**Hand-over after the visit to the regional street-lighting utility**

The utility repairs LED street lamps in its own workshop and pots the strips and lamp housings by hand. It will tender for a floor-standing, three-axis machine that meters, mixes and pours two-part (AB) resin. With our other lighting customers we plan 100 a year.

**Work.** It lies on their trays, 1.6 m long and 600 mm wide, loaded by two people from the front. Tray and work weigh 50 kg and stand up to 80 mm high. The nozzle must cover 1.5 m by 400 mm, and have a place to purge.

**Motion.** 250 mm/s in both horizontal directions and 100 mm/s vertically, with 3 kg of spare load on the head. It must return to a taught point within 0.5 mm. Duty is 4,000 hours a year for eight years, with the long axis moving a quarter of the time.

**Resin.** Up to 10 Pa s, 10 cc/s mixed at 2:1, and ratios from 1:1 to 10:1. Resin parts under pump pressure are rated for 25 bar. Each component comes in 18 L pails. They flush with acetone and want 8 L on board.

**Site.** Indoors. 220 V, 50 Hz, 1.5 kW at most; air at 5 to 8 bar. The bay is 4.0 m long, and 500 mm must stay free between moving parts and any wall. The door is 1.7 m wide and 2.0 m high. The lift allows 600 kg, machine empty.

**Tender terms.** Electrics to EN 60204-1, emergency stop to ISO 13850. Wearing parts must be catalogue items that others can supply for ten years. The lowest compliant bid wins, so making cost should stay under €12,000.

**Our means.** We saw, cut, fold, weld, mill, turn and coat in house. Regular suppliers cast, forge, mould plastics and rubber, extrude, spin, grind, harden and cut gears.

**Design reasoning**

**Long trays, open front**

1. **The work lies still and the head travels.** A moving table would sweep 1.6 + 1.5 = 3.1 m. With 0.5 m free at each end that is 4.1 m, more than the bay, and it would shake wet resin.

2. **The arm is a cantilever from guides behind the table.** A gantry is stiffer, but its front guide would stand where two people load 50 kg. Two slotted bars, 554 mm apart, carry both edges of the 600 mm tray.

3. **The long axis runs on 30 mm supported round shafts.** Profile rails would need the 2.35 m welded beams machined. Here 1 mm peel shims level the shafts, which the price aim favours.

4. **Four bushes stand 110 mm apart along X, under the arm's root.** Travel 1930 + spacing 110 + bush 70 = 2110 mm of the 2145 mm shaft, so wider spacing would cost reach. The price is leverage: 0.01 mm of play becomes 0.01 × 732 / 110 = 0.07 mm at the needle. The bushes are therefore set free of play.

**Force on each axis**

5. **X: belt and stepper.** A 20 mm ball screw this long whirls near 600 rpm, while a 10 mm lead needs 1,500.
   - Need: about 77 kg × 2 m/s² = 154 N, plus drag.
   - Motor: 430 N rated. Through the 3:1 belt stage and 19.1 mm pulley radius that is 2.7 N m of its 4.5.
   - Bushes: about 752 N acts 105 mm left of their middle and 170 mm in front. The worst carries 188 + 359 + 237 = 784 N. High-load bushes of 4.7 kN last 50 × (4700/784)³ = 10,800 km. Common ones, with a third of the rating, would last a twenty-seventh of that.
   - Beam, 80 × 60 × 6 tube: 784 N in its longest span, 828 mm, bends it 0.06 mm.
   - Sensors: each end has its own flag, which passes 6.5 mm above the sensor. They read at 5 to 8 mm; the belt clamp, as the left one's target, would pass 31 mm above it.

6. **Y: 15 mm belt and a 5:1 geared stepper.** Some 13 kg × 2 m/s² needs 26 N plus hose drag. The drive is limited to 100 N, or 1.6 N m at the pulley; the gearbox is rated at 5. The two rail blocks, 104 mm apart, take about 160 N each from the head's offset. The arm is a three-cell 40 × 190 mm extrusion. The head bends it about 0.01 mm, twist not counted.

7. **Z: 12 × 5 ball screw.** Head and spare load weigh 9 kg, or 88 N, against 200 N rated. That takes about 0.18 N m of the motor's 0.45. A power-off brake holds the head at a stop. The slide ends level with the mixing block, 163 mm above the needle's tip. Carried on down, it would stand 36 mm to the needle's left, and deep housings couldn't be filled close to a left wall.

**Thick resin through a thin needle**

8. **The gear pumps ride on the carriage.** At 6.7 cc/s, 10 Pa s resin loses 2.7 bar per metre of 10 mm hose. Pumps beside the tanks would add the 2.2 m cable chain, 6 bar more. The feed hoses have a 19 mm bore and lose only 0.2 bar per metre, so the chain takes 0.5 of the tanks' 1 bar of air. Whether the rest covers the other hose, valve, strainer and lift is to be worked out before release. A pump needs 2.3 MPa × 6 cc / 2π = 2.2 N m; its geared stepper gives 5.

9. **A driven, disposable mixer.** A static one would need more length and pressure for 10:1 ratios. A and B stay apart in the stainless block until they enter its tube. At 25 bar the tube pushes with π/4 × 23² × 2.5 = 1,040 N; its nut, tightened to 8 N m, holds about 1,330 N.

10. **Two rod valves shut at the head and suck back.** At 25 bar resin pushes each 6 mm rod with 71 N. The cylinder gives 118 N at 5 bar of air.

**Tanks, fumes and the doorway**

11. **Three 304 tanks hang in a cabinet behind the base.** This keeps the machine 1.48 m deep, front stop button included. Each resin tank holds over 21 L below its air port. At the 1.3 bar relief setting its 1.9 mm shell carries 0.13 × 148 / 1.9 = 10 MPa.

12. **The drives and controller sit at the left, the waste pail at the right.** A filter fan draws outside air into the gasketed electrical box, 2 m from the pail. Floor slots let fumes out.

13. **The frame is 60 × 60 × 2.5 tube.** Its 24 m weigh about 107 kg. A 5 mm wall would add 100 kg and use up the lift's allowance. Six feet carry the machine at work. Castors for 400 kg move it, because the cabinet loads the right rear one most.

**Lines that move**

The chain has 22 links and bends at R 415. Resin, solvent, air, power and signals run through it. At the arm the lines form a rolling loop of R 53, held by milled clamps. The resin hoses there must be bought for R 50 in motion.

**Making, at 100 a year**

- Frame: S235 tube and laser-cut plates, welded, then drilled as a whole, so that holes follow the weldment.
- Table, hood, cabinet, panels: DC01, laser-cut and folded; no tools to pay for.
- Tanks: rolled shells, spun bottoms, turned rims, laser-cut lids.
- Carriage plate, saddle, main Z parts, pump brackets: 6061, milled. Four doweled joints are reamed through both pieces and kept as pairs.
- Arm beam: sawn from extrusion, about 75 m a year.
- Mixing block, valve body, rods: 304, milled or turned. Mixer shaft: 420, with a hardened seal track.
- Bought: guides, motors, belts, pumps, fittings, valves, electrics, mixers and needles.

**Assembly and service**

1. Weld, drill and coat the frame; set rivet nuts; fit feet and castors.
2. Fit floor, controls, front stop button, table and rack.
3. Bolt on the cabinet and lower in the tanks.
4. Fit trough, shimmed guides, X drive and belt.
5. Set the bushes true with the bare carriage plate; add riser, pumps, arm, then Z and head.
6. Fit the panels; lay chain and hoses; fit hood, pedestal and operator box; bleed and check the ratio.

Panels lift off magnets, the rear door hangs on keyholes, and the hood lifts off over the arm. Vent a tank and read zero before opening it.

**Check against the brief**

None of the changes called for below is in the model yet: it still has the valve and mixer shaft made to drawing and a mixer tube without a stated rating, and it lacks the guards, the enabling switch with slow teaching speed, and the extraction with its flushing interlock.

- Tray, 50 kg: size met, on bars 1,865 mm long; the 500 N load is to be tested. Narrow or low parts need the tray.
- Height 80 mm: to be tested. The raised needle clears the bars by 104 mm, but the hose loop dips to about 94 mm above them, by an estimate that leaves out its own weight.
- Field 1.5 m × 400 mm: met, 1.75 m over the rack × 480 mm, and the purge hopper is in reach.
- Speeds with 3 kg: drives sized for them; to be tested.
- Return within 0.5 mm: to be tested. X has no encoder, and the bush spacing is short.
- Life: 1,000 h × 0.9 km/h × 8 = 7,200 km. Not yet shown for the X bushes: by weight alone the lifted rear one, at half rating, gives about 9,600 km, but a tenth more load cuts that to 7,200. Preload and acceleration must be added to the sum, and larger bushes chosen if they use up the margin. Other wearing parts are to be tested.
- 10 cc/s at 10 Pa s: missed on paper, for want of margin. The mixer's outlet and the needle have 4 mm bores and an M8 joint. Bores of 2.5 and 2.7 mm on a Luer tip, itself 4 mm outside, would lose about 26 bar with a mix as thick as the resin, and with hose, valve and block hold the flow to about 5 cc/s. At 4 mm such a mix loses about 5 bar there, after 5 in the hose and 13 in valve and block: 23 in all, and a switch stops the pumps at 23. A thinner mix leaves at most 5 bar in hand. The catalogue valve called for below must lose less than those 13. The wide bores may drip more; to be tested.
- Ratios: 10:1 at 10 cc/s turns the hardener pump at only 9 rpm; to be tested. It also sends 9.1 cc/s down the resin side, which at 10 Pa s needs about 30 bar, above the switch's 23. The brief sets 10 cc/s only at 2:1; if the buyer wants it at 10:1 too, the catalogue valve must lose under 8 bar at 6.7 cc/s.
- 25 bar: nut and valves sized for it, but the polypropylene mixer tube has no stated rating. Its wall would carry 2.5 × 10 / 2 = 12.5 MPa at about 45 °C, and its flange creeps under the nut. A tube rated for 25 bar when warm must be specified; the circuit is to be tested.
- Pails and solvent: met, over 21 L each and about 9.6 L.
- 1.5 kW: met without the extraction fan, about 1,250 W at full supply load; the fan may draw 250 W. Air: met from 5 bar.
- Bay: met for the moving parts, 3.76 m. The hood runs 392 mm past the frame, so 900 mm stays free at the left. The head stops 15 mm inside the frame's right end, and the wall may stand 500 mm beyond it. The operator box reaches 335 mm into that space. In the 4.0 m bay about 400 mm is left in front of it, so its use there is to be tested. A wall behind must stand 500 mm from the hood's back, about 270 mm from the cabinet.
- Door: met, 1.48 × 1.63 m.
- Mass: specified as about 500 kg, but a rough sum of the parts comes nearer 550; to be weighed.
- Standards: missed while guards, enabling switch and extraction are lacking. The stop cuts drives, brake and valves, and vents the air half a second later. A second stop button sits in the front rail, because the operator box is out of reach for whoever loads the left end. Conformity, fumes and the open front are still to be assessed. Before release, guards that cut the drives must keep people clear of hood, arm and head on every open side, and leave the front stop button within reach. Teaching with a guard open needs slow speed and an enabling switch. The guards must stand on the floor and travel separately, as the lift has only about 50 kg to spare. Extraction must draw acetone vapour from hopper, pail and cabinet to the open air, and block flushing when its flow fails. The guards' layout and interlocks, the speed limit and the air flow are to be worked out.
- Catalogue wearing parts: missed for the valve rods and the mixer shaft, which are made to drawing. Before release a catalogue two-part valve with mixer drive, its spares to be had from others for ten years, must replace them; its price, weight and pressure drop are to be checked. Guides, belts and bearings are catalogue items; sources for mixer, needle, pumps and shaft seal are to be confirmed.
- €12,000: not costed; parts and hours must be priced before the bid. Unmachined beams, open-loop steppers, one type of geared motor for Y and pumps, and folded sheet serve it; guards, extraction and the catalogue valve count against it.

design.py (build123d, millimetres) builds the pieces and their assembly, and ends with product, the parts list, where each made piece names the folder of its shop programs. Its other words: bodies: what moves as one, the first standing still; joins: how the copies of a body hold; joints: a tree, each at 0 in the pose drawn; stops: copies that meet at the end of a range; loops: pins that close a linkage; couples: gears, screws, belts and cables; cables: drawn only; order: each copy with the way it comes from, and how far; show: about six seconds of the product at work; carries: the load of its use; yearly: how many are made in a year; spec: the ratings, loads, sizes and flows of such a product; drives: what moves each axis; tools: tool points with their payload; unit: two parts of one bought reducer or screw; tolerances: datums, sizes and fits that matter, by piece. Part 1 of 6:

FILE: design.py
"""Three-axis AB glue potting machine: long table, hooded X carriage, cantilever Y arm, Z slide with a dynamic mixing head."""
import math
from contextlib import contextmanager

from build123d import *


RIGHT, LEFT, BACK, FRONT, UP, DOWN = (1, 0, 0), (-1, 0, 0), (0, 1, 0), (0, -1, 0), (0, 0, 1), (0, 0, -1)
BOTH = (-1, 1)
CUT = Mode.SUBTRACT
STANDING = (Align.CENTER, Align.CENTER, Align.MIN)

# Stock sheet and plate
T09, T12, T15, T19, T27, T30, T48, T64, T79, T95 = 0.91, 1.21, 1.52, 1.9, 2.66, 3.04, 4.76, 6.35, 7.94, 9.53

# Threads: ISO 261 metric and ISO 228 pipe, by major diameter
G18, G14, G38, G12, G112 = 9.73, 13.16, 16.66, 20.96, 47.8
PITCH = {3: 0.5, 4: 0.7, 5: 0.8, 6: 1, 8: 1.25, 10: 1.5, 16: 2, 22: 1, 30: 1.5, G18: 0.907, G14: 1.337, G38: 1.337, G12: 1.814, G112: 2.309}
CORE = {3: 2.5, 4: 3.3, 5: 4.2, 6: 5, 8: 6.8, 10: 8.5, 16: 14, 30: 28.5, G18: 8.8, G14: 11.8}
CLEAR = {3: 3.4, 4: 4.5, 5: 5.5, 6: 6.6, 8: 9}
COUNTERBORE = {3: 6.2, 4: 8, 5: 9.5, 6: 11, 8: 14}
CAP_HEAD = {3: (5.5, 2.5), 4: (7, 3), 5: (8.5, 4), 6: (10, 5), 8: (13, 6)}  # ISO 4762: head, key
BUTTON_HEAD = {3: (5.7, 1.65, 2), 4: (7.6, 2.2, 2.5), 5: (9.5, 2.75, 3), 6: (10.5, 3.3, 4), 8: (14, 4.4, 5)}  # ISO 7380: head, height, key
CLINCH = {3: (4.2, 6.3, 1.5), 4: (5.4, 7.9, 2), 5: (6.4, 8.7, 2), 6: (8.7, 11, 4)}  # shank, body, height
RIVET_HOLE, RIVET_HEAD, RIVET_L, RIVET_THREAD = 7, 8, 12.5, 5.5  # blind rivet nut M5 with a small countersunk head
LEAD_IN, WASHER_T = 0.3, 1.6
EDGE_BREAK = 0.25  # on the sheet edges and dressed seams that the operator meets; other cut edges are only brushed by hand before coating
DOWEL, DOWEL_IN, REAM_STOCK = 5, 8, 0.2  # ISO 2338 5 m6 x 16 in holes reamed H7, half in each piece
PLUG = (16, 12, 5)  # keyed socket on each motor

# Base frame; x from its left end, y from its front face
LENGTH, DEPTH, FRAME_LOW, FRAME_TOP = 2360, 1030, 90, 910
TUBE, TUBE_WALL, TUBE_R = 60, 2.5, 4
BAY, SPAN = (LENGTH - 3 * TUBE) / 2, DEPTH - 2 * TUBE
SILL, LINTEL = FRAME_LOW + TUBE, FRAME_TOP - TUBE
POST_X, POST_Y = (TUBE / 2, LENGTH / 2, LENGTH - TUBE / 2), (TUBE / 2, DEPTH - TUBE / 2)
BAY_X = (TUBE + BAY / 2, LENGTH - TUBE - BAY / 2)
BEARER_X = (858, 1440, 2022)
STRINGER, STRINGER_Y, STRINGER_HOLE = BEARER_X[0] - 1.5 * TUBE, 505, 300
FOOT_IN, FOOT_D, FOOT_PLATE_Z = 72, 120, FRAME_LOW - T95
CASTOR_AT, CASTOR_H, CASTOR_WHEEL, CASTOR_TRAIL = (189, 47), 77, 56, 26
CASTOR_PLATE, CASTOR_HOLES, CASTOR_RACE, CASTOR_TREAD, CASTOR_CHEEK, CASTOR_AXLE = (68, 82), (50, 64), 64, 40, 4, 12
PANEL_H, PANEL_DEEP, PANEL_GAP = 696, 20, 2
PEG_X, PEG_IN, MAGNET_L, MAGNET_DOWN = 350, 12, 20, 24
PULL_X, PULL_Z, PULL_W, PULL_H, PULL_LIP = 230, 767, 106, 26, 6

# Table and rack
TABLE_DEEP, TABLE_TOP = 680, FRAME_TOP + T19
TABLE_EDGE, TABLE_END_Y, TABLE_ROW, TABLE_ROW_Y = 20, (332, 645), 20, (176, 328, 480, 632)
TABLE_SCREWS = ([(x, y) for x in (TABLE_EDGE, LENGTH - TABLE_EDGE) for y in (TABLE_EDGE, *TABLE_END_Y)] + [(TUBE + BAY + TABLE_EDGE, TABLE_EDGE)]
                + [(x + s * TABLE_ROW, y) for x in BEARER_X[::2] for s in BOTH for y in (TABLE_EDGE, *TABLE_ROW_Y)])
DRIP_X, DRIP_Y = ((60, 824), (892, 1988), (2056, 2300)), (58, 674)
HOPPER_AT, HOPPER_W, HOPPER_L, HOPPER_FLOOR, HOPPER_DEEP = (2148, 556), 112, 208, 60, 140
SPOUT_D, SPOUT_L, DRAIN_HOSE_D, DRAIN_HOSE_L, PAIL_H, BUND = 32, 40, 40, 280, 380, (300, 300, 40)
VENT, VENT_PITCH, FLOOR_VENTS_AT, CABINET_VENTS_AT = (8, 120), 20, (2170, 280), (1040, 150)  # slots that let solvent fumes out at the bottom
BAR, BAR_SLOT, BAR_LIP, BAR_CORE = 30, 8.2, 2.2, 12  # 30 x 30 profile, slot 8
CROSS_BAR, CROSS_BAR_Y, CROSS_BAR_X = 620, 340, [224 + 555 * k for k in range(4)]
LONG_BAR, LONG_BAR_X, LONG_BAR_APART, RACK_FIX = 1865, 1065, 554, 215
RACK_Z, CROSS_BAR_BOLTS, LONG_BAR_BOLTS = TABLE_TOP + T09, (-RACK_FIX, RACK_FIX), [x - LONG_BAR_X for x in CROSS_BAR_X]
RACK_SCREWS = [(x, CROSS_BAR_Y + s * RACK_FIX) for x in CROSS_BAR_X for s in BOTH]

# X beams and SBR30 guides
BEAM_W, BEAM_H, BEAM_WALL, BEAM_R, BEAM_L = 80, 60, 6, 9, LENGTH - 6
BEAM_Y, BEAM_TOP = (TABLE_DEEP + BEAM_W / 2, DEPTH - BEAM_W / 2), FRAME_TOP + BEAM_H
TROUGH_FRONT, TROUGH_W, TROUGH_L = TABLE_DEEP + BEAM_W, DEPTH - TABLE_DEEP - 2 * BEAM_W, 2152
TROUGH_Y = TROUGH_FRONT + TROUGH_W / 2
TROUGH_SCREWS = [(x, TROUGH_Y) for x in (POST_X[0], *BEARER_X)]
GUIDE_L, GUIDE_D, GUIDE_H, GUIDE_ROW, GUIDE_FOOT = 2145, 30, 37, 20, 7
GUIDE_X, SHIM = [72 + 200 * k for k in range(11)], (40, 60, 1)  # a shim under each pair of screws is peeled until both shafts lie in one plane
GUIDE_SCREWS = [(x, s * GUIDE_ROW) for x in GUIDE_X for s in BOTH]
BUSH, BUSH_TOP, BUSH_HOLES = 70, 33, 50
BUSH_X = (145, 255)  # both pairs lie under the arm's root, so the hood runs out past the guides' left end and the needle covers the left bay
X_RANGE, Y_RANGE, Z_RANGE = (-1390, 540), (-425, 55), (-40, 60)  # the hood stops 35 short of the pedestal: 25 for a finger, 10 for the buffers to give
# At the left stop the bushes have 10 of shaft to spare, and the hood stands 392 past the frame: the machine is set up with 900 free on that side.
X_BUFFER, X_BUFFER_UP, SMALL_BUFFER = 25, 24, 12
X_SWITCHES = ((1728, 877), (156, 915))  # in two lines, so that neither reads the other's flag
SWITCH_H, SWITCH_HOLE = 7, 9.5

# X drive, about the pulley's middle; HTD 5M belts
BELT_PITCH, BELT_LAND, BELT_BACK, HUB_L, PULLEY_RIM = 5, 0.57, 1.2, 8, 2.5
X_TEETH, BIG_TEETH, SMALL_TEETH, X_BELT_W, NARROW_BELT_W = 24, 60, 20, 25, 15
BELT_Y, BELT_Z, DRIVE_X, IDLER_X = 811, 940.7, 2210, 25  # a belt of 898 teeth
CHEEK, CHEEK_FRONT, CHEEK_REAR, CHEEK_SCREW = 12, -29, 27, 22
STAGE_Y, STAGE_CENTRES, STAGE_SLIDE = 61, 94.65, 4  # a belt of 80 teeth; the motor slides to tension it
X_BEARING, X_SHAFT_D, X_SHAFT_END = (15, 32, 9), 17, 72  # 6002
KEY, KEY_L, KEY_DEEP = 5, 20, 3  # DIN 6885
KEY_SEATS = ((-14, X_SHAFT_D), (54, X_BEARING[0]))
CHEEK_SCREWS = [(s * CHEEK_SCREW, y) for s in BOTH for y in (CHEEK_FRONT - CHEEK / 2, CHEEK_REAR + CHEEK / 2)]
SLIDER_Y, SLIDER_W, SLIDER_L, SLIDER_H, SLIDER_HEAD, SLIDER_SLOT, SLIDER_SCREWS = 778, 28, 110, 24, 16, (20, 9.5), (54, 92)
LUG_HOLE, JACK_X, JACK_Z, STOP_Z = 26, 146, 926, 957
CABLE_HOLE, CABLE_SLOT, X_SLEEVE, Y_SLEEVE = (2278, 900), (24, 60), 35, 31

# Carriage and hood, from the middle of the plate's upper front edge
CARRIAGE_AT = (1290, 668, 1056)
PLATE_L, PLATE_W, PLATE_T, PLATE_SUNK = 582, 372, 15, 8.5
BUSH_AT = [(x, y - CARRIAGE_AT[1]) for y in BEAM_Y for x in BUSH_X]
CLAMP_AT, CLAMP_L, CLAMP_W, CLAMP_H, CLAMP_WALL, CLAMP_HOLES = (258, BELT_Y - CARRIAGE_AT[1]), 60, 66, 80, 5, (34, 38)
HOOD_DEEP, HOOD_H, HOOD_R, NOTCH_Y, NOTCH_Z = 518, 519, 24, 374, 128  # the notch passes 25 above the tanks' eye nuts
RING_AT, RING_D, RING_BORE, RING_PCD = (-92, 157), 262, 193, 230
RING_SCREWS = [(RING_PCD / 2 * math.cos(math.radians(a)), RING_PCD / 2 * math.sin(math.radians(a))) for a in (90, 210, 330)]
GATE_X, GATE_Z = (34, 142, 246), (144, 182, 344)  # the hood's opening for arm and hoses
HOOD_SIDE_Y, HOOD_FRONT_X, FILLER_X, APRON_X = (55, 186, 317), (24, 258), (60, 195), (-245, 0, 245)
RISER_X, RISER_T, RISER_Y, RISER_H, RISER_SCREW_Y = 128, 20, (12, 192), 320, (32, 97, 162)
RISER_FEET = (102, 132, 162)  # their heads lie behind the front bush
GUSSET_L, GUSSET_T, GUSSET_H, GUSSET_FEET, GUSSET_SCREWS = 80, 16, 130, (66, 104), (50, 110)
GUSSET_Y = RISER_Y[1] - GUSSET_T / 2
RISER_DOWELS = [(RISER_X + RISER_T / 2, y) for y in (48, 178)]  # they set Y square to X
FLAGS_AT = [(x - CARRIAGE_AT[0] - stop, y - CARRIAGE_AT[1]) for (x, y), stop in zip(X_SWITCHES, X_RANGE[::-1])]
FLAG_SCREWS = [(s * 9, 16) for s in BOTH]
JUNCTION_AT, JUNCTION = (200, 250), (100, 70, 50)
SOLENOIDS_AT, SOLENOID = ((76, 70), (88, 125)), (50, 24, 60)
EAR, EAR_T = 6, 3  # mounting ears of bought cases

# Metering pumps
PUMP_X, PUMP_Z, GEARBOX_Y, PUMP_Y, PUMP_COUPLING_Y = (-200, -35), 60, 151, 241, 166
PUMP_PILOT, PUMP_HOLES, PUMP_W, PUMP_PORT, PUMP_TOP = 40, 47.14, 80, 15, 54
BRACKET_L, BRACKET_W, BRACKET_WALL, BRACKET_FLOOR = PUMP_Y - GEARBOX_Y, 72, 12, 16
PUMP_FEET = [(i * 27, j * 17) for i in BOTH for j in BOTH]
GEARBOX_L, GEARBOX_FLANGE, GEARBOX_HOLES = 60, (70, 8), 60
FEED_HOSE, DELIVERY_HOSE = 25, 13  # outside; bores 19 and 10

# Cable chain
CHAIN_PITCH, CHAIN_W, CHAIN_H, CHAIN_Y, CHAIN_TOP = 100, 90, 60, 1114, 1224
CHAIN_LOW, CHAIN_BENT, CHAIN_HIGH, CHAIN_END = 3, 13, 6, 55  # links in the lower run, the bend and the upper run
CHAIN_TURN, CHAIN_PLAY = 180 / CHAIN_BENT, 18  # at each hinge: in the bend, and until the lids meet
CHAIN_FOOT = CHAIN_TOP - CHAIN_PITCH / math.sin(math.radians(CHAIN_TURN / 2))
CHAIN_WINDOW, CHAIN_PASS, CHAIN_HOLES = (68, 52), (80, 58), (106, 36)  # the steel is cut wider than the chain's plastic ends, so no hose rubs on it
SHELF_X, SHELF_ARM_X, SHELF_TOP = (80, 950), (190, 840), CHAIN_FOOT - CHAIN_H / 2 - 0.5  # the lower run lies on a shelf
CHAIN_BRACKET_X, CHAIN_BRACKET_FEET = 160, ((32, 305), (32, 352))
CHAIN_ROOM = 8  # beside the chain, where it drops out of the hood at the left of X

# Y arm, from the middle of the front edge of its rail face
ARM_AT = (1478, 110, 1300)
ARM_L, ARM_W, ARM_H, ARM_OUT, ARM_COVER_L = 750, 40, 190, 51, 565
ARM_COVER_SCREWS = [ARM_COVER_L / 2 + k * 220 for k in (-1, 0, 1)]
ARM_END_T, STRIP_W, STRIP_TAB_SCREWS = 10, 82, [(39, s * 28) for s in BOTH]
Y_RAIL_Z, Y_RAIL_MID = 52, 310
ARM_DOWELS = [(CARRIAGE_AT[1] - ARM_AT[1] + y, s * Y_RAIL_Z) for (_, y), s in zip(RISER_DOWELS, BOTH)]  # they set the arm level
RAIL_EDGE = 1.5  # one rail of each pair is pushed against a raised edge
# length, width, height, hole pitch, screw, counterbore; block height, gap, width, length, holes along, across, thread depth
Y_RAIL, Y_BLOCK = (600, 15, 15, 60, 4, 5.3), (28, 4.3, 34, 61.4, 26, 26, 5)
SADDLE_Y, SADDLE_L, SADDLE_H, SADDLE_T = 480, 86, 144, 16
SADDLE_RIB, SADDLE_RIB_W, SADDLE_RELIEF, SADDLE_RELIEF_W = 27, 14, 8, 66
Y_BELT_X, Y_IDLER_Y, Y_MOTOR_Y = 20, 25, 790  # a belt of 326 teeth
Y_CLAMP_Y, Y_CLAMP_L, Y_CLAMP_W, Y_CLAMP_H, Y_CLAMP_HOLES, Y_CLAMP_FIX = 20, 46, 32, 13, (34, 24), 7
Y_PLATE_SCREWS = [(y, s * 33) for y in (-78, -54) for s in BOTH]
BRIDGE_Y, BRIDGE_T, BRIDGE_SCREW = SADDLE_Y + SADDLE_L / 2 + Y_RANGE[1] + SMALL_BUFFER, 16, 34
Y_BUFFER_X, Y_BUFFER_Z, Y_SWITCH_Z = 39, (62, -10), 11.5

# Hose tray on the arm's left side, from its screws' line
TRAY_AT, TRAY_W, TRAY_DROP, TRAY_Y = (ARM_AT[0] - ARM_W - T15, ARM_AT[1], ARM_AT[2] - Y_RAIL_Z), 121, 44, (215, ARM_COVER_L - 15)
TRAY_LANES = ((-100, DELIVERY_HOSE), (-85, DELIVERY_HOSE), (-73, 6), (-66, 4), (-60, 4), (-53, 6), (-46, 3), (-40, 6))  # x, diameter: A, B, flush, air twice, Z motor, Z sensor, mixer
GRIP_Y, GRIP_L, GRIP_LIFT, GRIP_SCREWS = (231, 534), 26, 8, [(-111, 0), (-32, 0)]
GRIP_CAP, GRIP_END, GRIP_SQUEEZE = 11, 6.5, 0.3  # screwed down on its bed, the cap squeezes each line
LOOP_L = 470  # each line between the front clamp and the moving one: half the Y stroke, the bend, and 60 to spare

# Motor frames (NEMA 17, 23, 34): hole square, pilot, pilot height, flange thickness, hole
FRAMES = {42: (31, 22, 2, 0, 3), 57: (47.14, 38.1, 1.6, 5, 4.5), 86: (69.6, 73, 2, 10, 6.6)}
X_MOTOR_L, Y_MOTOR_L, Z_MOTOR_L, MIXER_MOTOR_L, FLAT = 80, 76, 70, 102, 0.5

# Pulleys (teeth, belt, bore) and jaw couplings (across, length, bores)
DRIVE_PULLEY, LARGE_PULLEY = (X_TEETH, X_BELT_W, X_SHAFT_D), (BIG_TEETH, NARROW_BELT_W, X_BEARING[0])
MOTOR_PULLEY = (SMALL_TEETH, NARROW_BELT_W, 14)
Z_COUPLING, MIXER_COUPLING, PUMP_COUPLING, COUPLING_GRIP = (20, 25, 5, 8), (20, 25, 6, 8), (30, 40, 14, 12), 11

# Z axis, from the screw's axis at the motor's lower end
Z_AT = (1565, 548, 1204)
Z_W, Z_BACK, Z_FLOOR, Z_FACE, Z_CHANNEL, Z_FOOT, Z_HOUSING_H, Z_CAP_T = 90, -32, -24, 15, 52, -6, 270, 20
Z_RAIL_Y, Z_RAIL_MID, Z_BLOCK_Z, Z_BLOCK_SUNK = 32, 155, (108, 184), 2.5
Z_RAIL, Z_BLOCK = (220, 9, 6.5, 20, 3, 3.5), (10, 2, 20, 39.9, 16, 15, 3)
Z_FIX = [(y, ARM_AT[2] - Z_AT[2] + s * Y_RAIL_Z) for y in (6, 20) for s in BOTH]
Z_DOWELS, Z_CAP_DOWELS = [(36, ARM_AT[2] - Z_AT[2] + s * Y_RAIL_Z) for s in BOTH], [(7, s * 38) for s in BOTH]
Z_MOUNT_T, Z_MOUNT_SCREW, Z_COUPLING_Z, Z_LEAD = 10, 7, 83, 5
Z_NUT_Z, Z_NUT_H, Z_NUT_D, Z_NUT_HOLES, Z_NUT_FIX = 168, 30, 24, 22.6, [(s * 14, 22) for s in BOTH]
Z_STOP_Z = Z_NUT_Z + Z_RANGE[0] - CAP_HEAD[6][0] / 2
Z_TOP, Z_BEARING, Z_RETAINER_HOLES = Z_HOUSING_H + Z_CAP_T, (8, 22, 7), 26
Z_CAP_SCREWS, Z_BUFFER_Y = [(x, s * 36) for x in (-22, -4) for s in BOTH], 17
KNOB_Z, KNOB_D, Z_THREAD = 352, 52, 11
SLIDE_X, SLIDE_T, SLIDE_Z = Z_FACE + Z_BLOCK[0], 10, (-24, 286)  # its lower end is level with the mixing block's
HOSE_ARM_L, HOSE_ARM_W, HOSE_ARM_Z, HOSE_ARM_SCREWS = 178, 46, 228, ((-20, -25), (-8, -25))
CLIP_AT, CLIP_EAR = (-85, -22), 10  # holds the mixer's cable under the hose arm
HOSE_GUIDE_SCREWS, HOSE_GUIDE_W, HOSE_Y = [(x, s * 32) for x in (-24, 7) for s in BOTH], 78, 53
CRADLE_Z, CRADLE_FRONT, CRADLE_GRIP_Y, CRADLE_WEB_Y = -105, -123, -26, (-80, -8)  # the hose guide's floor, on which the Y loop rolls

# Mixing head, from the mixer's axis at the height of the valve rods
HEAD_AT = (1636, 548, 1215)
BLOCK_BACK, BLOCK_FACE, BLOCK_W, BLOCK_LOW, BLOCK_TOP = -36, 34, 80, -35, 20
BLOCK_FIX = [(s * 28, z) for s in BOTH for z in (-25, 10)]
VALVE_Y, VALVE_T, VALVE_H, LANTERN_T, VALVE_STROKE, VALVE_ROD_D = 20, 32, 36, 26, 10, 6
VALVE_SCREWS, VALVE_INLET = ((-33, 11), (33, 11), (0, -11)), 17
ROD_SEAL, SHAFT_SEAL, MIXER_BEARING = (6, 12, 4), (6, 10, 4), (6, 19, 6)
FACE_SEAL, TUBE_SEAL, BACK_UP = (13, 1.5), (20, 1.5), (6.2, 12, 1.5)  # two O-rings, and the ring behind each front rod seal
OUTLET_Y, FLUSH_Y, LIP, MIXER_BEARING_Z = 8, 28, 0.4, BLOCK_TOP - 3
MIXER_COLLAR_Z = MIXER_BEARING_Z - 2  # below its collar the shaft is ground, and hardened where the seal runs
CYLINDER, CYLINDER_L, CYLINDER_HOLES, CYLINDER_PORT, CYLINDER_NOSE = 35.5, 47, 22, 6, 6
CYLINDER_X = BLOCK_FACE + VALVE_T + LANTERN_T
CYLINDER_SCREWS = [(s * (VALVE_Y + k * CYLINDER_HOLES / 2), -k * CYLINDER_HOLES / 2) for s in BOTH for k in BOTH]
BEARING_PLATE, BEARING_PLATE_T, BEARING_PLATE_SCREW, MIXER_POST = 64, 18, 22, 45
MIXER_MOTOR_Z, MIXER_COUPLING_Z = BLOCK_TOP + BEARING_PLATE_T + MIXER_POST, 47
TUBE_SEAT, MIXER_D, MIXER_L, MIXER_NUT_M, MIXER_NUT_DEEP, NEEDLE_L = -18, 24, 160, 30, 13, 20
ELEMENT_Z, ELEMENT_THREAD, TIP_M, TIP_L, TIP_BORE = TUBE_SEAT - 6, 13, 8, 6, 4  # the needle's thread, and the bore of outlet and needle
CHAMBER_ROOF, NUT_L, NUT_FLATS, NUT_FLATS_L = TUBE_SEAT + 0.8 * TUBE_SEAL[1], 36, 32, 11

# Cabinet and tanks
CABINET_X, CABINET_DEEP, CABINET_R = 1150, 390, 24
CABINET_L, CABINET_TOP = LENGTH - CABINET_X, BEAM_TOP
CABINET_BOLT_Z = [200 + 160 * k for k in range(5)]
CABINET_LIP, CABINET_LIP_Y, CABINET_LIP_END = 40, 2, 4  # along the open front of top and floor
DOOR_W, DOOR_H, DOOR_Z, DOOR_LAP, DOOR_LIFT, DOOR_PULL_Z = 1040, 700, 520, 36, 12, 200
DOOR_SCREWS, DOOR_STUDS = [[(k * 400, s * (DOOR_H / 2 + 22)) for k in BOTH] for s in BOTH]
INLET_AT, ISOLATOR_AT, AIR_UNIT_AT, AIR_UNIT_SCREW, DUMP_VALVE_AT = (300, 730), (300, 870), (250, 600), 50, (106, 540)  # on the left wall
SWITCH_COVER, SWITCH_COVER_AT, SWITCH_GLANDS = (220, 110, 95), (300, 800), ((9, 85, 80), (3, -77, 60))  # glands: cable, along, from the wall
RESIN_AT, RESIN_TANK = ((1458, 1240), (1874, 1240)), (300, 310, 130)  # across, shell length, rim above the collar
SOLVENT_AT, SOLVENT_TANK = (2236, 1295), (170, 450, 64)
RESIN_BOLT_ANGLE, SOLVENT_BOLT_ANGLE = 56, 14
RESIN_FILL, RESIN_PORTS = (0, 115), ((-115, 0), (115, 0))
SOLVENT_FILL, SOLVENT_PORTS = (42, -2), ((-55, 20), (-20, -55))
RESIN_COLLAR, RESIN_COLLAR_SCREWS = (372, 350), (304, 314)
SOLVENT_COLLAR, SOLVENT_COLLAR_SCREWS = 240, (158, 158)
RIM_W, RIM_T, RIM_CORD, BOLT_OUT, BOLT_PIN_Z, LUG_GAP = 19, 11, 4, 26, -45, 13
DISH_H, DISH_SKIRT, SENSOR_UP, TANK_BOSS = {RESIN_TANK[0]: 60, SOLVENT_TANK[0]: 55}, 18, 40, (20, 24, 14)
CROWN_R, KNUCKLE_R, OUTLET_LAND = RESIN_TANK[0], RESIN_TANK[0] / 10, 16  # inside radii of the resin tanks' bottom, as in DIN 28011, and the flat for its nipple
AIR_PORT_ANGLE, AIR_PORT_Z = {RESIN_TANK[0]: 112, SOLVENT_TANK[0]: 149}, -32  # air enters behind each tank, above its filling level
AIR_HOLE, CROSS_AXIS, CROSS_ARM, STRAINER_L, PROBE_L = 9, 16, 16, 60, 36
NIPPLE_L, NECK_L, OUTLET_L, SPIGOT, RELIEF = 10, 44, 14, 4, 4
DISH_HOLE = G12 - SPIGOT + 0.3  # for the outlet nipple's spigot
FILL_VALVE, DRAIN_VALVE = (G112, 97, 19, 55, 38, 100), (G12, 60, 15, 26, 13, 80)  # thread, length, thread depth, hexagon, bore, lever
VENT_VALVE = (G14, 38, 10, 17, 7, 30)
FUNNEL_D, FUNNEL_H, FUNNEL_CONE, FUNNEL_LIP = 180, 146, 55, 5

# Pedestal, post and operator box
PEDESTAL_X, PEDESTAL_DEEP, PILLAR_L = 2158, 340, 120
PEDESTAL_H = PILLAR_L + T30
PEDESTAL_TOP, PEDESTAL_MID = BEAM_TOP + PEDESTAL_H, ((PEDESTAL_X + LENGTH) / 2, TROUGH_Y)
PILLAR_X = (2190, 2325)
PILLARS = ((PILLAR_X[1], BEAM_Y[0] - GUIDE_ROW), *((x, BEAM_Y[1] + GUIDE_ROW) for x in PILLAR_X))
MAST_AT, MAST_D, MAST_WALL, MAST_IN, MAST_RISE, MAST_REACH, MAST_THROUGH = (2286, 777), 45, 3, 45, 433, 261, 14
MAST_BEND = 68  # 1.5 diameters, the tightest that the tube bender draws
SOCKET_D, SOCKET_HOLE, SOCKET_COLLAR = 60, 56.3, 11
BOX_W, BOX_H, BOX_DEEP, BOX_LEAN, BOX_R = 352, 244, 104, 18, 3
BOX_SCREWS, SCREEN_AT, SCREEN, SCREEN_CUT, SCREEN_SCREWS, DISPLAY = (322, 190), (-26, -6), (262, 184), (216, 152), (240, 130), (172, 92)
BUTTONS = [(143, 91.5 - 61 * k) for k in range(4)]
PANEL_HOLE = 22.3  # IEC 60947-5-1 cut-out
BEACON_AT, BEACON_H = (2286, 975), 302

# The electrical plate is folded to a closed box. From the middle of its face: width, height and depth of each unit
BOARD_W, BOARD_H, GASKET_T = 730, 690, 3  # it stands on the floor sheet, and clears the frame above by 9
BOARD_AT, BOARD_RIM = (TUBE + STRINGER / 2, STRINGER_Y - TUBE / 2, SILL + T12 + BOARD_H / 2), PILLAR_L - GASKET_T + 1
ANGLE_SLOT_Z, COVER_SCREWS = 28, [(i * 345, j * 245) for i in BOTH for j in BOTH]
ANGLE_SCREWS = [(s * STRINGER_HOLE, z - BOARD_AT[2]) for s in BOTH for z in (SILL + T12 + ANGLE_SLOT_Z, LINTEL - ANGLE_SLOT_Z)]
FAN, FAN_HOLES, FAN_OPENING, FAN_AT, EXIT_FILTER_AT = 92, 82.5, 86, (-305, 60), (250, 270)
DRIVER, DRIVERS_AT = (54, 150, 97), [(-290 + 105 * k, 220) for k in range(6)]
DRIVER_PLUGS = ((-15, 88), (0, 20), (15, 80))  # along its lower face and above the plate: supply, signal, motor
CONTROLLER, CONTROLLER_AT = (180, 110, 50), (-240, -10)
SUPPLY_24, SUPPLY_24_AT = (129, 97, 38), (-50, -10)
SUPPLY_48, SUPPLY_48_AT = (295, 127, 41), (192, -10)
DIN_Y, DIN_L, DIN_SCREWS = -230, 600, (-285, -20, 285)
BREAKER, CONTACTOR, SAFETY_RELAY, FUSES, TERMINALS = (36, 82, 70), (45, 78, 86), (22.5, 100, 110), (66, 60, 64), (240, 50, 80)
BREAKER_X, CONTACTOR_X, SAFETY_RELAY_X, FUSES_X, TERMINALS_X = -240, -165, -85, -35, 135
FAN_POLE = -97  # on the terminal row, bridged to its unswitched 24 V
EARTH_AT, CABINET_EARTH, FRAME_EARTH = (300, -280), (325, 815), (118, 0)  # on the plate, the cabinet's left wall and the idler pad

# Cables leave the box through a gland plate in its right wall, and lie in three trays on the floor
GLAND_AT, GLAND_CUT, GLAND_PITCH = (-298, 39), (72, 52), (14, 15)
FRONT_STOP_X, STOP_LEAD_AT = 1100, (-180, 20)  # the front stop button, and where its cable leaves the box's right wall
GLAND_HOLES = ((4, 3, 10, 14, 9), (3, 3, 4, 3, 4), (4, 7, 7, 7, 5))  # three layers from the plate outward, five levels from the top down
DUCT_W, DUCT_H, SHORT_DUCT, LONG_DUCT, DUCT_X = 60, 90, 340, 860, 1270
DUCTS = ((SHORT_DUCT, (1040, BOARD_AT[1] - GLAND_AT[1]), 0), (SHORT_DUCT, (DUCT_X, 670), 90), (LONG_DUCT, (1760, CABLE_HOLE[1]), 0))  # length, middle, turn


# ---------------------------------------------------------------- features

def aim(at, z, x=None):
    """A place at a point, with its own z along z."""
    return Location(Plane(at, x_dir=x, z_dir=z))


def four(a, b=None, at=(0, 0)):
    """The corners of a rectangular hole pattern."""
    return [(at[0] + i * a / 2, at[1] + j * (b or a) / 2) for i in BOTH for j in BOTH]


def on_x(x, spots):
    return [(x, y, z) for y, z in spots]


def on_y(y, spots):
    return [(x, y, z) for x, z in spots]


def on_z(z, spots):
    return [(x, y, z) for x, y in spots]


def shifted(spots, by, sign=1):
    return [(x + sign * by[0], y + sign * by[1]) for x, y in spots]


def block(x0, x1, y0, y1, z0, z1, mode=Mode.ADD):
    with Locations(((x0 + x1) / 2, (y0 + y1) / 2, (z0 + z1) / 2)):
        Box(abs(x1 - x0), abs(y1 - y0), abs(z1 - z0), mode=mode)


def boss(d, spots, way, length, mode=Mode.ADD):
    with Locations(*[aim(spot, way) for spot in spots]):
        Cylinder(d / 2, length, align=STANDING, mode=mode)


def disc(d, z0, z1, mode=Mode.ADD):
    boss(d, [(0, 0, z0)], UP, z1 - z0, mode)


def holes(d, spots, way, depth):
    """Through or flat-bottomed holes; at a thread's diameter they are tapped."""
    boss(d, spots, way, depth, CUT)


def drilled(d, spots, way, depth):
    """Blind holes that end in the drill's point."""
    holes(d, spots, way, depth)
    with Locations(*[aim(Vector(spot) + Vector(way) * depth, way) for spot in spots]):
        Cone(d / 2, 0, 0.3 * d, align=STANDING, mode=CUT)


def tapped(m, spots, way, depth):
    """Blind threads, drilled three pitches deeper."""
    holes(m, spots, way, depth)
    drilled(CORE[m], spots, way, depth + 3 * PITCH[m])


def counterbored(m, spots, way, depth, sunk):
    holes(CLEAR[m], spots, way, depth)
    holes(COUNTERBORE[m], spots, way, sunk)


def seat(d, spots, way, depth):
    """A fitting bore with its lead-in."""
    holes(d, spots, way, depth)
    with Locations(*[aim(spot, way) for spot in spots]):
        Cone(d / 2 + LEAD_IN, d / 2, LEAD_IN, align=STANDING, mode=CUT)


def reamed(spots, way):
    """Blind dowel holes, which end in the pilot drill's point."""
    holes(DOWEL, spots, way, DOWEL_IN + 2)
    drilled(DOWEL - REAM_STOCK, spots, way, DOWEL_IN + 2)


def rivet_holes(spots, way):
    """Countersunk, so that a rivet nut lies flush in a frame tube's wall."""
    holes(RIVET_HOLE, spots, way, TUBE_WALL)
    with Locations(*[aim(spot, way) for spot in spots]):
        Cone(RIVET_HEAD / 2, RIVET_HOLE / 2, (RIVET_HEAD - RIVET_HOLE) / 2, align=STANDING, mode=CUT)


def dressed(face):
    """This face's edges are broken by hand, as the weldment's seams are ground back."""
    chamfer(face.edges(), EDGE_BREAK)


def outline(*corners):
    """A sketch through corners (x, y) or (x, y, radius)."""
    with BuildSketch(mode=Mode.PRIVATE) as shape:
        Polygon(*[c[:2] for c in corners], align=None)
        for x, y, radius in (c for c in corners if len(c) == 3):
            fillet(shape.vertices().sort_by_distance((x, y, 0))[0], radius)
    return shape.sketch


def oblong(w, h, r=0, spots=((0, 0),)):
    with BuildSketch(mode=Mode.PRIVATE) as shape:
        with Locations(*spots):
            if r >= min(w, h) / 2:
                SlotOverall(max(w, h), min(w, h), rotation=0 if w > h else 90)
            elif r:
                RectangleRounded(w, h, r)
            else:
                Rectangle(w, h)
    return shape.sketch


def hexagon(across):
    with BuildSketch(mode=Mode.PRIVATE) as shape:
        RegularPolygon(across / 2, 6, major_radius=False)
    return shape.sketch


def folded(t, radius, *corners):
    """The section of a bent sheet: one face runs through the corners, the metal lies to its left. A third number is that bend's own inside radius."""
    points = [Vector(*c[:2]) for c in corners]
    ways = [(b - a).normalized() for a, b in zip(points, points[1:])]
    near, far = [], []
    for k, (corner, p) in enumerate(zip(corners, points)):
        a, b = ways[max(k - 1, 0)], ways[min(k, len(ways) - 1)]
        q = p + Vector(-(a + b).Y, (a + b).X) * t / (1 + a.dot(b))
        r, turn = corner[2] if len(corner) == 3 else radius, a.cross(b).Z
        bent = abs(turn) > 1e-6
        near.append((p.X, p.Y, r + t * (turn > 0))[:2 + bent])
        far.append((q.X, q.Y, r + t * (turn < 0))[:2 + bent])
    return outline(*near, *far[::-1])


def prism(sketch, axis, start, end, mode=Mode.ADD):
    """Extrudes a sketch along an axis; it is drawn in (y, z), (x, z) or (x, y)."""
    plane, way = {"X": (Plane.YZ.offset(start), RIGHT), "Y": (Plane.XZ.offset(-start), BACK), "Z": (Plane.XY.offset(start), UP)}[axis]
    extrude(plane * sketch, amount=end - start, dir=way, mode=mode)


def turned(*corners, mode=Mode.ADD):
    """Revolves a section (radius, z) about z."""
    revolve(Plane.XZ * outline(*corners), Axis.Z, mode=mode)


def box_tube(w, h, wall, r, axis, length):
    prism(oblong(w, h, r), axis, -length / 2, length / 2)
    prism(oblong(w - 2 * wall, h - 2 * wall, max(r - wall, 0)), axis, -length / 2, length / 2, CUT)


def pan(w, h, deep, t):
    """A sheet on z = 0 with four flanges folded up, closed at the corners."""
    for axis, a, b in (("Y", w / 2, h / 2), ("X", h / 2, w / 2)):
        prism(folded(t, t, (-a, deep), (-a, 0), (a, 0), (a, deep)), axis, -b + 2 * t, b - 2 * t)
        prism(oblong(t, deep - 3 * t, spots=[(s * (a - t / 2), (deep + 3 * t) / 2) for s in BOTH]), axis, -b + t + 0.2, b - t - 0.2)


def pitch_radius(teeth):
    return teeth * BELT_PITCH / (2 * math.pi)


def fitting_reach(tube):
    """From the seat to an elbow's axis, and from there (or from a straight fitting's seat) to the mouth."""
    return 8.5 + tube / 2, 6 + 1.5 * tube


def air_port(d):
    """On a tank's shell, with z outward and x down."""
    return Rot(0, 0, AIR_PORT_ANGLE[d]) * aim((d / 2, 0, AIR_PORT_Z), RIGHT, DOWN)


def air_hole(d):
    """Where the air tube rises out of the cabinet, under its elbow."""
    elbow = (air_port(d) * Pos(0, CROSS_ARM + VENT_VALVE[1] + fitting_reach(6)[0], TANK_BOSS[2] + CROSS_AXIS)).position
    return elbow.X, elbow.Y


def rail_holes(rail):
    length, pitch = rail[0], rail[3]
    return [pitch * (k + 0.5) - length / 2 for k in range(length // pitch)]


# ---------------------------------------------------------------- frame

def make_post(bolts=()):
    with BuildPart() as post:
        box_tube(TUBE, TUBE, TUBE_WALL, TUBE_R, "Z", FRAME_TOP - FRAME_LOW)
        for z in bolts:
            rivet_holes([(0, TUBE / 2, z - (FRAME_TOP + FRAME_LOW) / 2)], FRONT)
    return post.part


def make_cabinet_post():
    return make_post(CABINET_BOLT_Z)


def frame_rail(length, spots=()):
    """A frame tube along x with holes for rivet nuts in its upper wall."""
    with BuildPart() as rail:
        box_tube(TUBE, TUBE, TUBE_WALL, TUBE_R, "X", length)
        if spots:
            rivet_holes(on_z(TUBE / 2, spots), DOWN)
    return rail.part


def make_head_rail():
    return frame_rail(BAY)


def front_rail(side):
    return frame_rail(BAY, [(BEARER_X[2 * side] + s * TABLE_ROW - BAY_X[side], TABLE_EDGE - TUBE / 2) for s in BOTH])


def make_left_front_rail():
    at = FRONT_STOP_X - BAY_X[0]
    with BuildPart() as rail:
        add(front_rail(0))
        holes(PANEL_HOLE, [(at, -TUBE / 2, 0)], BACK, TUBE_WALL)  # for the front stop button
        holes(42, [(at, TUBE / 2, 0)], FRONT, TUBE_WALL)  # its nut and cable go in from behind
    return rail.part


def make_right_front_rail():
    return front_rail(1)


def make_long_sill():
    return frame_rail(BAY, [(s * PEG_X, PEG_IN - TUBE / 2) for s in BOTH])


def make_end_sill():
    return frame_rail(SPAN, four(2 * PEG_X, TUBE - 2 * PEG_IN))


def make_floor_rail():
    return frame_rail(SPAN)


def end_rail(side):
    return frame_rail(SPAN, [(y - DEPTH / 2, side * (TUBE / 2 - TABLE_EDGE)) for y in TABLE_END_Y] + [(TROUGH_Y - DEPTH / 2, 0)] * (side > 0))


def make_left_end_rail():
    return end_rail(1)


def make_right_end_rail():
    return end_rail(-1)


def make_bearer():
    return frame_rail(SPAN, [(y - DEPTH / 2, s * TABLE_ROW) for y in TABLE_ROW_Y for s in BOTH] + [(TROUGH_Y - DEPTH / 2, 0)])


def make_stringer():
    return frame_rail(STRINGER, [(s * STRINGER_HOLE, 0) for s in BOTH])


def make_post_cap():
    with BuildPart() as cap:
        prism(oblong(TUBE - 2 * TUBE_WALL - 0.2, TUBE - 2 * TUBE_WALL - 0.2, 4), "Z", -T48, 0)
        holes(5, [(TABLE_EDGE - TUBE / 2, TABLE_EDGE - TUBE / 2, 0)], DOWN, T48)
    return cap.part


def make_corner_plate():
    with BuildPart() as plate:
        prism(outline((4, 4, 4), (228, 4, 4), (228, 90, 4), (100, 110, 20), (4, 110, 4)), "Z", -T95 / 2, T95 / 2)
        holes(16, [(FOOT_IN, FOOT_IN, T95 / 2)], DOWN, T95)
        holes(8, on_z(T95 / 2, four(*CASTOR_HOLES, at=CASTOR_AT)), DOWN, T95)
    return plate.part


def make_middle_plate():
    with BuildPart() as plate:
        prism(outline((-60, 4, 4), (60, 4, 4), (60, 60, 10), (25, 100, 10), (-25, 100, 10), (-60, 60, 10)), "Z", 0, T95)
        holes(16, [(0, FOOT_IN, 0)], UP, T95)
    return plate.part


def make_magnet_tab():
    with BuildPart() as tab:
        prism(outline((-15, 0), (-15, -38, 6), (15, -38, 6), (15, 0)), "Y", 0, T48)
        holes(5, [(0, 0, -MAGNET_DOWN)], BACK, T48)
    return tab.part


def make_beam():
    with BuildPart() as beam:
        box_tube(BEAM_W, BEAM_H, BEAM_WALL, BEAM_R, "X", BEAM_L)
        spots = GUIDE_SCREWS + [(x, s * GUIDE_ROW) for x in PILLAR_X for s in BOTH]
        holes(6, on_z(BEAM_H / 2, shifted(spots, (-LENGTH / 2, 0))), DOWN, BEAM_WALL)
    return beam.part


def make_beam_cap():
    with BuildPart() as cap:
        prism(oblong(BEAM_W, BEAM_H, BEAM_R), "X", 0, T30)
    return cap.part


def make_trough_end():
    with BuildPart() as plate:
        prism(oblong(TROUGH_W, BEAM_H, 2), "X", -T30, 0)
    return plate.part


def make_drive_guard():
    """Shuts the trough under the pedestal, so that no finger follows the belt to its pulley"""
    runs = [(BELT_Y - TROUGH_Y, BELT_Z - FRAME_TOP - BEAM_H / 2 + s * (pitch_radius(X_TEETH) - 0.7)) for s in BOTH]
    with BuildPart() as guard:
        prism(oblong(TROUGH_W, BEAM_H, 2), "X", 0, T30)
        prism(oblong(X_BELT_W + 8, 8, 2, runs), "X", 0, T30, CUT)
    return guard.part


def make_shelf_arm():
    """From the rear sill, out under the panel and up."""
    middle, top = CHAIN_Y - DEPTH, SHELF_TOP - T19
    with BuildPart() as arm:
        prism(outline((0, FRAME_LOW + 6), (middle + 25, FRAME_LOW + 6, 20), (middle + 25, top), (middle - 25, top), (middle - 25, SILL - 6, 10), (0, SILL - 6)), "X", 0, T64)
    return arm.part


def make_chain_shelf():
    half = CHAIN_W / 2
    with BuildPart() as shelf:
        prism(folded(T19, T19, (half, -25), (half, 0), (-half, 0), (-half, -25)), "X", *SHELF_X)
    return shelf.part


def make_idler_pad():
    with BuildPart() as pad:
        prism(oblong(100, 110, 3, [(TUBE + 50 - IDLER_X, -30)]), "Z", -T79, 0)
        holes(8, [(x, 0, 0) for x in SLIDER_SCREWS], DOWN, T79)
        holes(4, on_z(0, [FRAME_EARTH]), DOWN, T79)
    return pad.part


def make_drive_pad():
    right, rear = LENGTH - TUBE - DRIVE_X, DEPTH - TUBE - BELT_Y
    with BuildPart() as pad:
        prism(outline((-80, -110, 4), (right, -110, 4), (right, rear, 4), (-80, rear, 4)), "Z", -T79, 0)
        prism(oblong(86, 26, 3, [(0, STAGE_Y)]), "Z", -T79, 0, CUT)  # room for the large pulley, but not for a finger beside it
        holes(CLEAR[6], on_z(0, CHEEK_SCREWS), DOWN, T79)
        prism(oblong(*CABLE_SLOT, CABLE_SLOT[0] / 2, [(CABLE_HOLE[0] - DRIVE_X, CABLE_HOLE[1] - BELT_Y)]), "Z", -T79, 0, CUT)
    return pad.part


def make_beam_lug():
    with BuildPart() as lug:
        prism(outline((0, -12), (36, -12, 6), (36, 12, 6), (0, 12)), "X", 0, T95)
        holes(6, [(0, LUG_HOLE, 0)], RIGHT, T95)
    return lug.part


def panel(opening):
    """A lift-out panel, face down; its lower flange (+y) stands on two pegs."""
    with BuildPart() as sheet:
        pan(opening - 2 * PANEL_GAP, PANEL_H, PANEL_DEEP, T12)
        prism(oblong(PULL_W + 0.3, PULL_H + 0.3, 1, [(s * PULL_X, SILL + PANEL_H / 2 - PULL_Z) for s in BOTH]), "Z", 0, T12, CUT)
        holes(BUTTON_HEAD[5][0] + 1, [(s * PEG_X, PANEL_H / 2, PEG_IN) for s in BOTH], FRONT, T12)
    return sheet.part


def make_long_panel():
    return panel(BAY)


def make_end_panel():
    return panel(SPAN)


def vents(at):
    prism(oblong(*VENT, VENT[0] / 2, [(at[0] + VENT_PITCH * k, at[1]) for k in range(-4, 5)]), "Z", 0, T15, CUT)


def duct_holes(length):
    return [(s * (length / 2 - 50), 0) for s in BOTH]


def duct_screws():
    return [(at[0], at[1] + x) if turn else (at[0] + x, at[1]) for length, at, turn in DUCTS for x, _ in duct_holes(length)]


def make_floor_sheet():
    middle = (LENGTH / 2, DEPTH / 2)
    fan, slots = shifted([(BOARD_AT[0] + FAN_AT[0], BOARD_AT[1] - FAN_AT[1]), FLOOR_VENTS_AT], middle, -1)
    with BuildPart() as sheet:
        prism(oblong(LENGTH - TUBE, SPAN - 6, 5), "Z", 0, T12)
        holes(CLEAR[6], on_z(0, four(LENGTH - 2 * (TUBE - PEG_IN), 2 * PEG_X)), UP, T12)
        holes(CLEAR[6], [(BOARD_AT[0] + s * STRINGER_HOLE - LENGTH / 2, STRINGER_Y - DEPTH / 2, 0) for s in BOTH], UP, T12)
        holes(CLINCH[4][0], on_z(0, shifted(duct_screws(), middle, -1)), UP, T12)
        prism(oblong(FAN + 8, FAN + 8, 4, [fan]), "Z", 0, T12, CUT)  # the fan draws outside air, two metres from the pail
        vents(slots)
    return sheet.part


def ears(size, at=(0, 0)):
    return [(at[0] + s * (size[0] / 2 + EAR), at[1]) for s in BOTH]

def board_screws():
    units = [(DRIVER, at) for at in DRIVERS_AT] + [(CONTROLLER, CONTROLLER_AT), (SUPPLY_24, SUPPLY_24_AT), (SUPPLY_48, SUPPLY_48_AT)]
    return [spot for size, at in units for spot in ears(size, at)] + [(x, DIN_Y) for x in DIN_SCREWS] + [EARTH_AT]


def make_electrical_plate():
    """z = 0 is its back."""
    fan, gland = shifted([FAN_AT, GLAND_AT], (0, T19))
    with BuildPart() as box:
        pan(BOARD_W, BOARD_H, T19 + BOARD_RIM, T19)
        for m, spots in ((4, board_screws()), (5, ANGLE_SCREWS), (6, COVER_SCREWS)):
            holes(CLINCH[m][0], on_z(0, spots), UP, T19)
        holes(FAN_OPENING, on_y(-BOARD_H / 2, [fan]), BACK, T19)
        holes(CLEAR[4], on_y(-BOARD_H / 2, four(FAN_HOLES, at=fan)), BACK, T19)
        prism(oblong(*GLAND_CUT, 4, [gland]), "X", BOARD_W / 2 - T19, BOARD_W / 2, CUT)
        holes(AIR_HOLE, on_x(BOARD_W / 2, shifted([STOP_LEAD_AT], (0, T19))), LEFT, T19)
    return box.part


def make_electrical_cover():
    with BuildPart() as cover:
        prism(oblong(BOARD_W + 8, BOARD_H, 3), "Z", 0, T15)
        holes(7, on_z(0, COVER_SCREWS), UP, T15)
        holes(FAN_OPENING, on_z(0, [EXIT_FILTER_AT]), UP, T15)
        holes(CLEAR[4], on_z(0, four(FAN_HOLES, at=EXIT_FILTER_AT)), UP, T15)
    return cover.part


def make_box_angle():
    """Holds the electrical box to a stringer; its slot takes up what the welded frame strays."""
    with BuildPart() as angle:
        prism(folded(T27, T27, (0, 44), (0, 0), (44, 0)), "X", -20, 20)
        holes(CLEAR[6], [(0, TUBE / 2 - T19, 0)], UP, T27)
        prism(oblong(CLEAR[5], 13, CLEAR[5] / 2, [(0, ANGLE_SLOT_Z)]), "Y", 0, T27, CUT)
    return angle.part


# ---------------------------------------------------------------- table and rack

def make_table():
    with BuildPart() as table:
        prism(folded(T19, T19, (0, 0), (TABLE_DEEP - PANEL_GAP, 0), (TABLE_DEEP - PANEL_GAP, BEAM_H)), "X", 0, LENGTH)
        prism(oblong(HOPPER_W + 4, HOPPER_L + 4, 1, [HOPPER_AT]), "Z", 0, T19, CUT)
        holes(CLEAR[6], on_z(0, TABLE_SCREWS), UP, T19)  # wide for M5; the frame is drilled once it is welded
        holes(CLINCH[5][0], on_z(0, RACK_SCREWS), UP, T19)
    return table.part


def drip_screws(left, right):
    return on_z(0, shifted([p for p in RACK_SCREWS if left < p[0] < right], ((left + right) / 2, sum(DRIP_Y) / 2), -1))


def drip_sheet(left, right):
    middle = ((left + right) / 2, sum(DRIP_Y) / 2)
    with BuildPart() as sheet:
        prism(oblong(right - left, DRIP_Y[1] - DRIP_Y[0], 2), "Z", 0, T09)
        if left < HOPPER_AT[0] < right:
            prism(oblong(HOPPER_W - 2, HOPPER_L - 4, 8, shifted([HOPPER_AT], middle, -1)), "Z", 0, T09, CUT)
            dressed(sheet.faces().sort_by(Axis.Z)[-1])
        else:
            holes(CLEAR[6], drip_screws(left, right), UP, T09)
    return sheet.part


def make_left_drip_sheet():
    return drip_sheet(*DRIP_X[0])


def make_middle_drip_sheet():
    return drip_sheet(*DRIP_X[1])


def make_hopper_sheet():
    return drip_sheet(*DRIP_X[2])


def hopper_line():
    return (HOPPER_L / 2, 0), (HOPPER_FLOOR / 2, -HOPPER_DEEP), (-HOPPER_FLOOR / 2, -HOPPER_DEEP), (-HOPPER_L / 2, 0)


def make_hopper_trough():
    with BuildPart() as trough:
        prism(folded(T12, T12, *hopper_line()), "X", -HOPPER_W / 2, HOPPER_W / 2)
        holes(SPOUT_D - 3, [(0, 0, -HOPPER_DEEP)], DOWN, T12)  # drain
    return trough.part


def make_hopper_side():
    with BuildPart() as side:
        prism(outline(*[(y + math.copysign(1.5, y), z and z - 2) for y, z in hopper_line()]), "X", -T12 / 2, T12 / 2)
    return side.part


def make_hopper_spout():
    return make_ring(SPOUT_D - 3, SPOUT_D, SPOUT_L)


def make_pail_tray():
    """Keeps the pail under the drain, and catches what runs over."""
    with BuildPart() as tray:
        pan(*BUND, T12)
    return tray.part


def rack_section():
    edge, lip = BAR / 2, BAR / 2 - BAR_LIP
    half = [(edge, BAR_SLOT / 2), (lip, BAR_SLOT / 2), (lip, 8.2), (9.6, 8.2), (BAR_CORE / 2, 4.6)]
    with BuildSketch(mode=Mode.PRIVATE) as section:
        RectangleRounded(BAR, BAR, 2)
        Circle(3.4, mode=CUT)
        with PolarLocations(0, 4):
            Polygon(*half, *[(x, -y) for x, y in half[::-1]], align=None, mode=CUT)
    return section.sketch


def rack_bar(length, bolts):
    with BuildPart() as bar:
        prism(rack_section(), "X", -length / 2, length / 2)
        counterbored(5, [(x, 0, BAR / 2) for x in bolts], DOWN, BAR, BAR_LIP)  # the heads pass the lips, and clamp the core
    return bar.part


def make_cross_bar():
    return rack_bar(CROSS_BAR, CROSS_BAR_BOLTS)


def make_long_bar():
    return rack_bar(LONG_BAR, LONG_BAR_BOLTS)


# ---------------------------------------------------------------- X axis

def make_trough_sheet():
    with BuildPart() as sheet:
        prism(oblong(TROUGH_L, TROUGH_W - 2, 2, [(TROUGH_L / 2, 0)]), "Z", 0, T15)
        holes(CLEAR[6], [(x, 0, 0) for x, _ in TROUGH_SCREWS], UP, T15)
        holes(CLEAR[8], [(IDLER_X + x, SLIDER_Y - TROUGH_Y, 0) for x in SLIDER_SCREWS], UP, T15)
        holes(CLINCH[3][0], [(x + s * SWITCH_HOLE, y - TROUGH_Y, 0) for x, y in X_SWITCHES for s in BOTH], UP, T15)
        holes(7, [(x, y - TROUGH_Y, 0) for x, y in X_SWITCHES], UP, T15)
    return sheet.part


def make_guide_stop():
    with BuildPart() as plate:
        prism(outline((-28, 1 - GUIDE_H, 3), (28, 1 - GUIDE_H, 3), (28, 14, 6), (12, 33, 6), (-12, 33, 6), (-28, 14, 6)), "X", 0, T64)
        holes(CLEAR[8], [(0, 0, 0)], RIGHT, T64)
        holes(6, [(0, 0, X_BUFFER_UP)], RIGHT, T64)
    return plate.part


def cheek(half, top):
    """A bearing cheek of the X drive; the 6002 goes in from y = 0."""
    foot = FRAME_TOP - BELT_Z
    prism(outline((-half, foot), (half, foot), (half, top, 6), (-half, top, 6)), "Y", 0, CHEEK)
    seat(X_BEARING[1], [(0, 0, 0)], BACK, X_BEARING[2])
    holes(27, [(0, 0, 0)], BACK, CHEEK)
    tapped(6, [(s * CHEEK_SCREW, CHEEK / 2, foot) for s in BOTH], UP, 14)


def make_front_cheek():
    with BuildPart() as plate:
        cheek(32, 25)
    return plate.part


def make_motor_cheek():
    with BuildPart() as plate:
        cheek(46, STAGE_CENTRES + 45)
        holes(FRAMES[86][1] + STAGE_SLIDE + 1, [(0, 0, STAGE_CENTRES)], BACK, CHEEK)  # NEMA 34 face
        prism(oblong(CLEAR[6], CLEAR[6] + STAGE_SLIDE, CLEAR[6] / 2, four(FRAMES[86][0], at=(0, STAGE_CENTRES))), "Y", 0, CHEEK, CUT)
    return plate.part


def make_drive_shaft():
    """The journals are m5 for their bearings; the pulleys slide on."""
    journal, middle, end = X_BEARING[0] / 2 + 0.006, X_SHAFT_D / 2 - 0.01, X_BEARING[0] / 2 - 0.01
    start, step = CHEEK_FRONT - X_BEARING[2], CHEEK_REAR + X_BEARING[2] + 1
    with BuildPart() as shaft:
        turned((0, start), (journal - 0.5, start), (journal, start + 0.5), (journal, CHEEK_FRONT), (middle, CHEEK_FRONT), (middle, CHEEK_REAR),
               (journal, CHEEK_REAR), (journal, step), (end, step + 1), (end, X_SHAFT_END - 0.5), (end - 0.5, X_SHAFT_END), (0, X_SHAFT_END))
        for z, d in KEY_SEATS:
            prism(oblong(KEY, KEY_L, KEY / 2, [(0, z)]), "X", d / 2 - KEY_DEEP, d, CUT)
    return shaft.part


def make_idler_slider():
    axle = BELT_Z - FRAME_TOP - T15
    with BuildPart() as slider:
        block(-SLIDER_HEAD, SLIDER_L, -SLIDER_W / 2, SLIDER_W / 2, 0, SLIDER_H)
        block(-SLIDER_HEAD, SLIDER_HEAD, -SLIDER_W / 2, SLIDER_W / 2, 0, 40)
        prism(oblong(*SLIDER_SLOT, SLIDER_SLOT[1] / 2, [(x, 0) for x in SLIDER_SCREWS]), "Z", 0, SLIDER_H, CUT)
        holes(8, [(0, SLIDER_W / 2, axle)], FRONT, SLIDER_W)
    return slider.part


def make_belt_spacer():
    with BuildPart() as spacer:
        box_tube(CLAMP_L, CLAMP_H, CLAMP_WALL, 0, "Y", CLAMP_W)
        holes(CLEAR[6], on_z(CLAMP_H / 2, four(*CLAMP_HOLES)), DOWN, CLAMP_H)
    return spacer.part


# ---------------------------------------------------------------- carriage and hood

def bush_screws():
    return [spot for at in BUSH_AT for spot in four(BUSH_HOLES, at=at)]


def riser_feet():
    return [(RISER_X + RISER_T / 2, y) for y in RISER_FEET] + [(x, GUSSET_Y) for x in GUSSET_FEET]


def make_carriage_plate():
    edge = -PLATE_T / 2
    pump_feet = [spot for x in PUMP_X for spot in shifted(PUMP_FEET, (x, GEARBOX_Y + BRACKET_L / 2))]
    cases = ears(JUNCTION, JUNCTION_AT) + [spot for at in SOLENOIDS_AT for spot in ears(SOLENOID, at)]
    with BuildPart() as plate:
        block(-PLATE_L / 2, PLATE_L / 2, 0, PLATE_W, -PLATE_T, 0)
        counterbored(8, on_z(0, bush_screws()), DOWN, PLATE_T, PLATE_SUNK)
        holes(CLEAR[8], on_z(0, riser_feet()), DOWN, PLATE_T)
        holes(DOWEL, on_z(0, RISER_DOWELS), DOWN, PLATE_T)
        holes(CLEAR[6], on_z(0, four(*CLAMP_HOLES, at=CLAMP_AT)), DOWN, PLATE_T)
        holes(6, on_z(0, pump_feet + shifted(CHAIN_BRACKET_FEET, (CHAIN_BRACKET_X, 0))), DOWN, PLATE_T)
        holes(4, on_z(0, cases + [spot for at in FLAGS_AT for spot in shifted(FLAG_SCREWS, at)]), DOWN, PLATE_T)
        tapped(4, [(-PLATE_L / 2, y, edge) for y in HOOD_SIDE_Y], RIGHT, 10)
        tapped(4, [(x, 0, edge) for x in HOOD_FRONT_X + FILLER_X], BACK, 10)
        tapped(4, [(x, PLATE_W, edge) for x in APRON_X], FRONT, 10)
    return plate.part


def riser_screws():
    return [(y, ARM_AT[2] - CARRIAGE_AT[2] + s * Y_RAIL_Z) for y in RISER_SCREW_Y for s in BOTH]


def riser_dowels():
    """In its foot, and through its face."""
    return on_z(0, shifted(RISER_DOWELS, (-RISER_X, 0))), on_x(0, shifted(ARM_DOWELS, (ARM_AT[1] - CARRIAGE_AT[1], ARM_AT[2] - CARRIAGE_AT[2])))


def make_riser():
    foot, face = riser_dowels()
    with BuildPart() as riser:
        prism(outline((RISER_Y[0], 0), (RISER_Y[1], 0), (RISER_Y[1], RISER_H, 8), (RISER_Y[0], RISER_H, 8)), "X", 0, RISER_T)
        holes(CLEAR[6], on_x(0, riser_screws() + [(GUSSET_Y, z) for z in GUSSET_SCREWS]), RIGHT, RISER_T)
        tapped(8, [(RISER_T / 2, y, 0) for y in RISER_FEET], UP, 17)
        reamed(foot, UP)
        holes(DOWEL, face, RIGHT, RISER_T)
    return riser.part
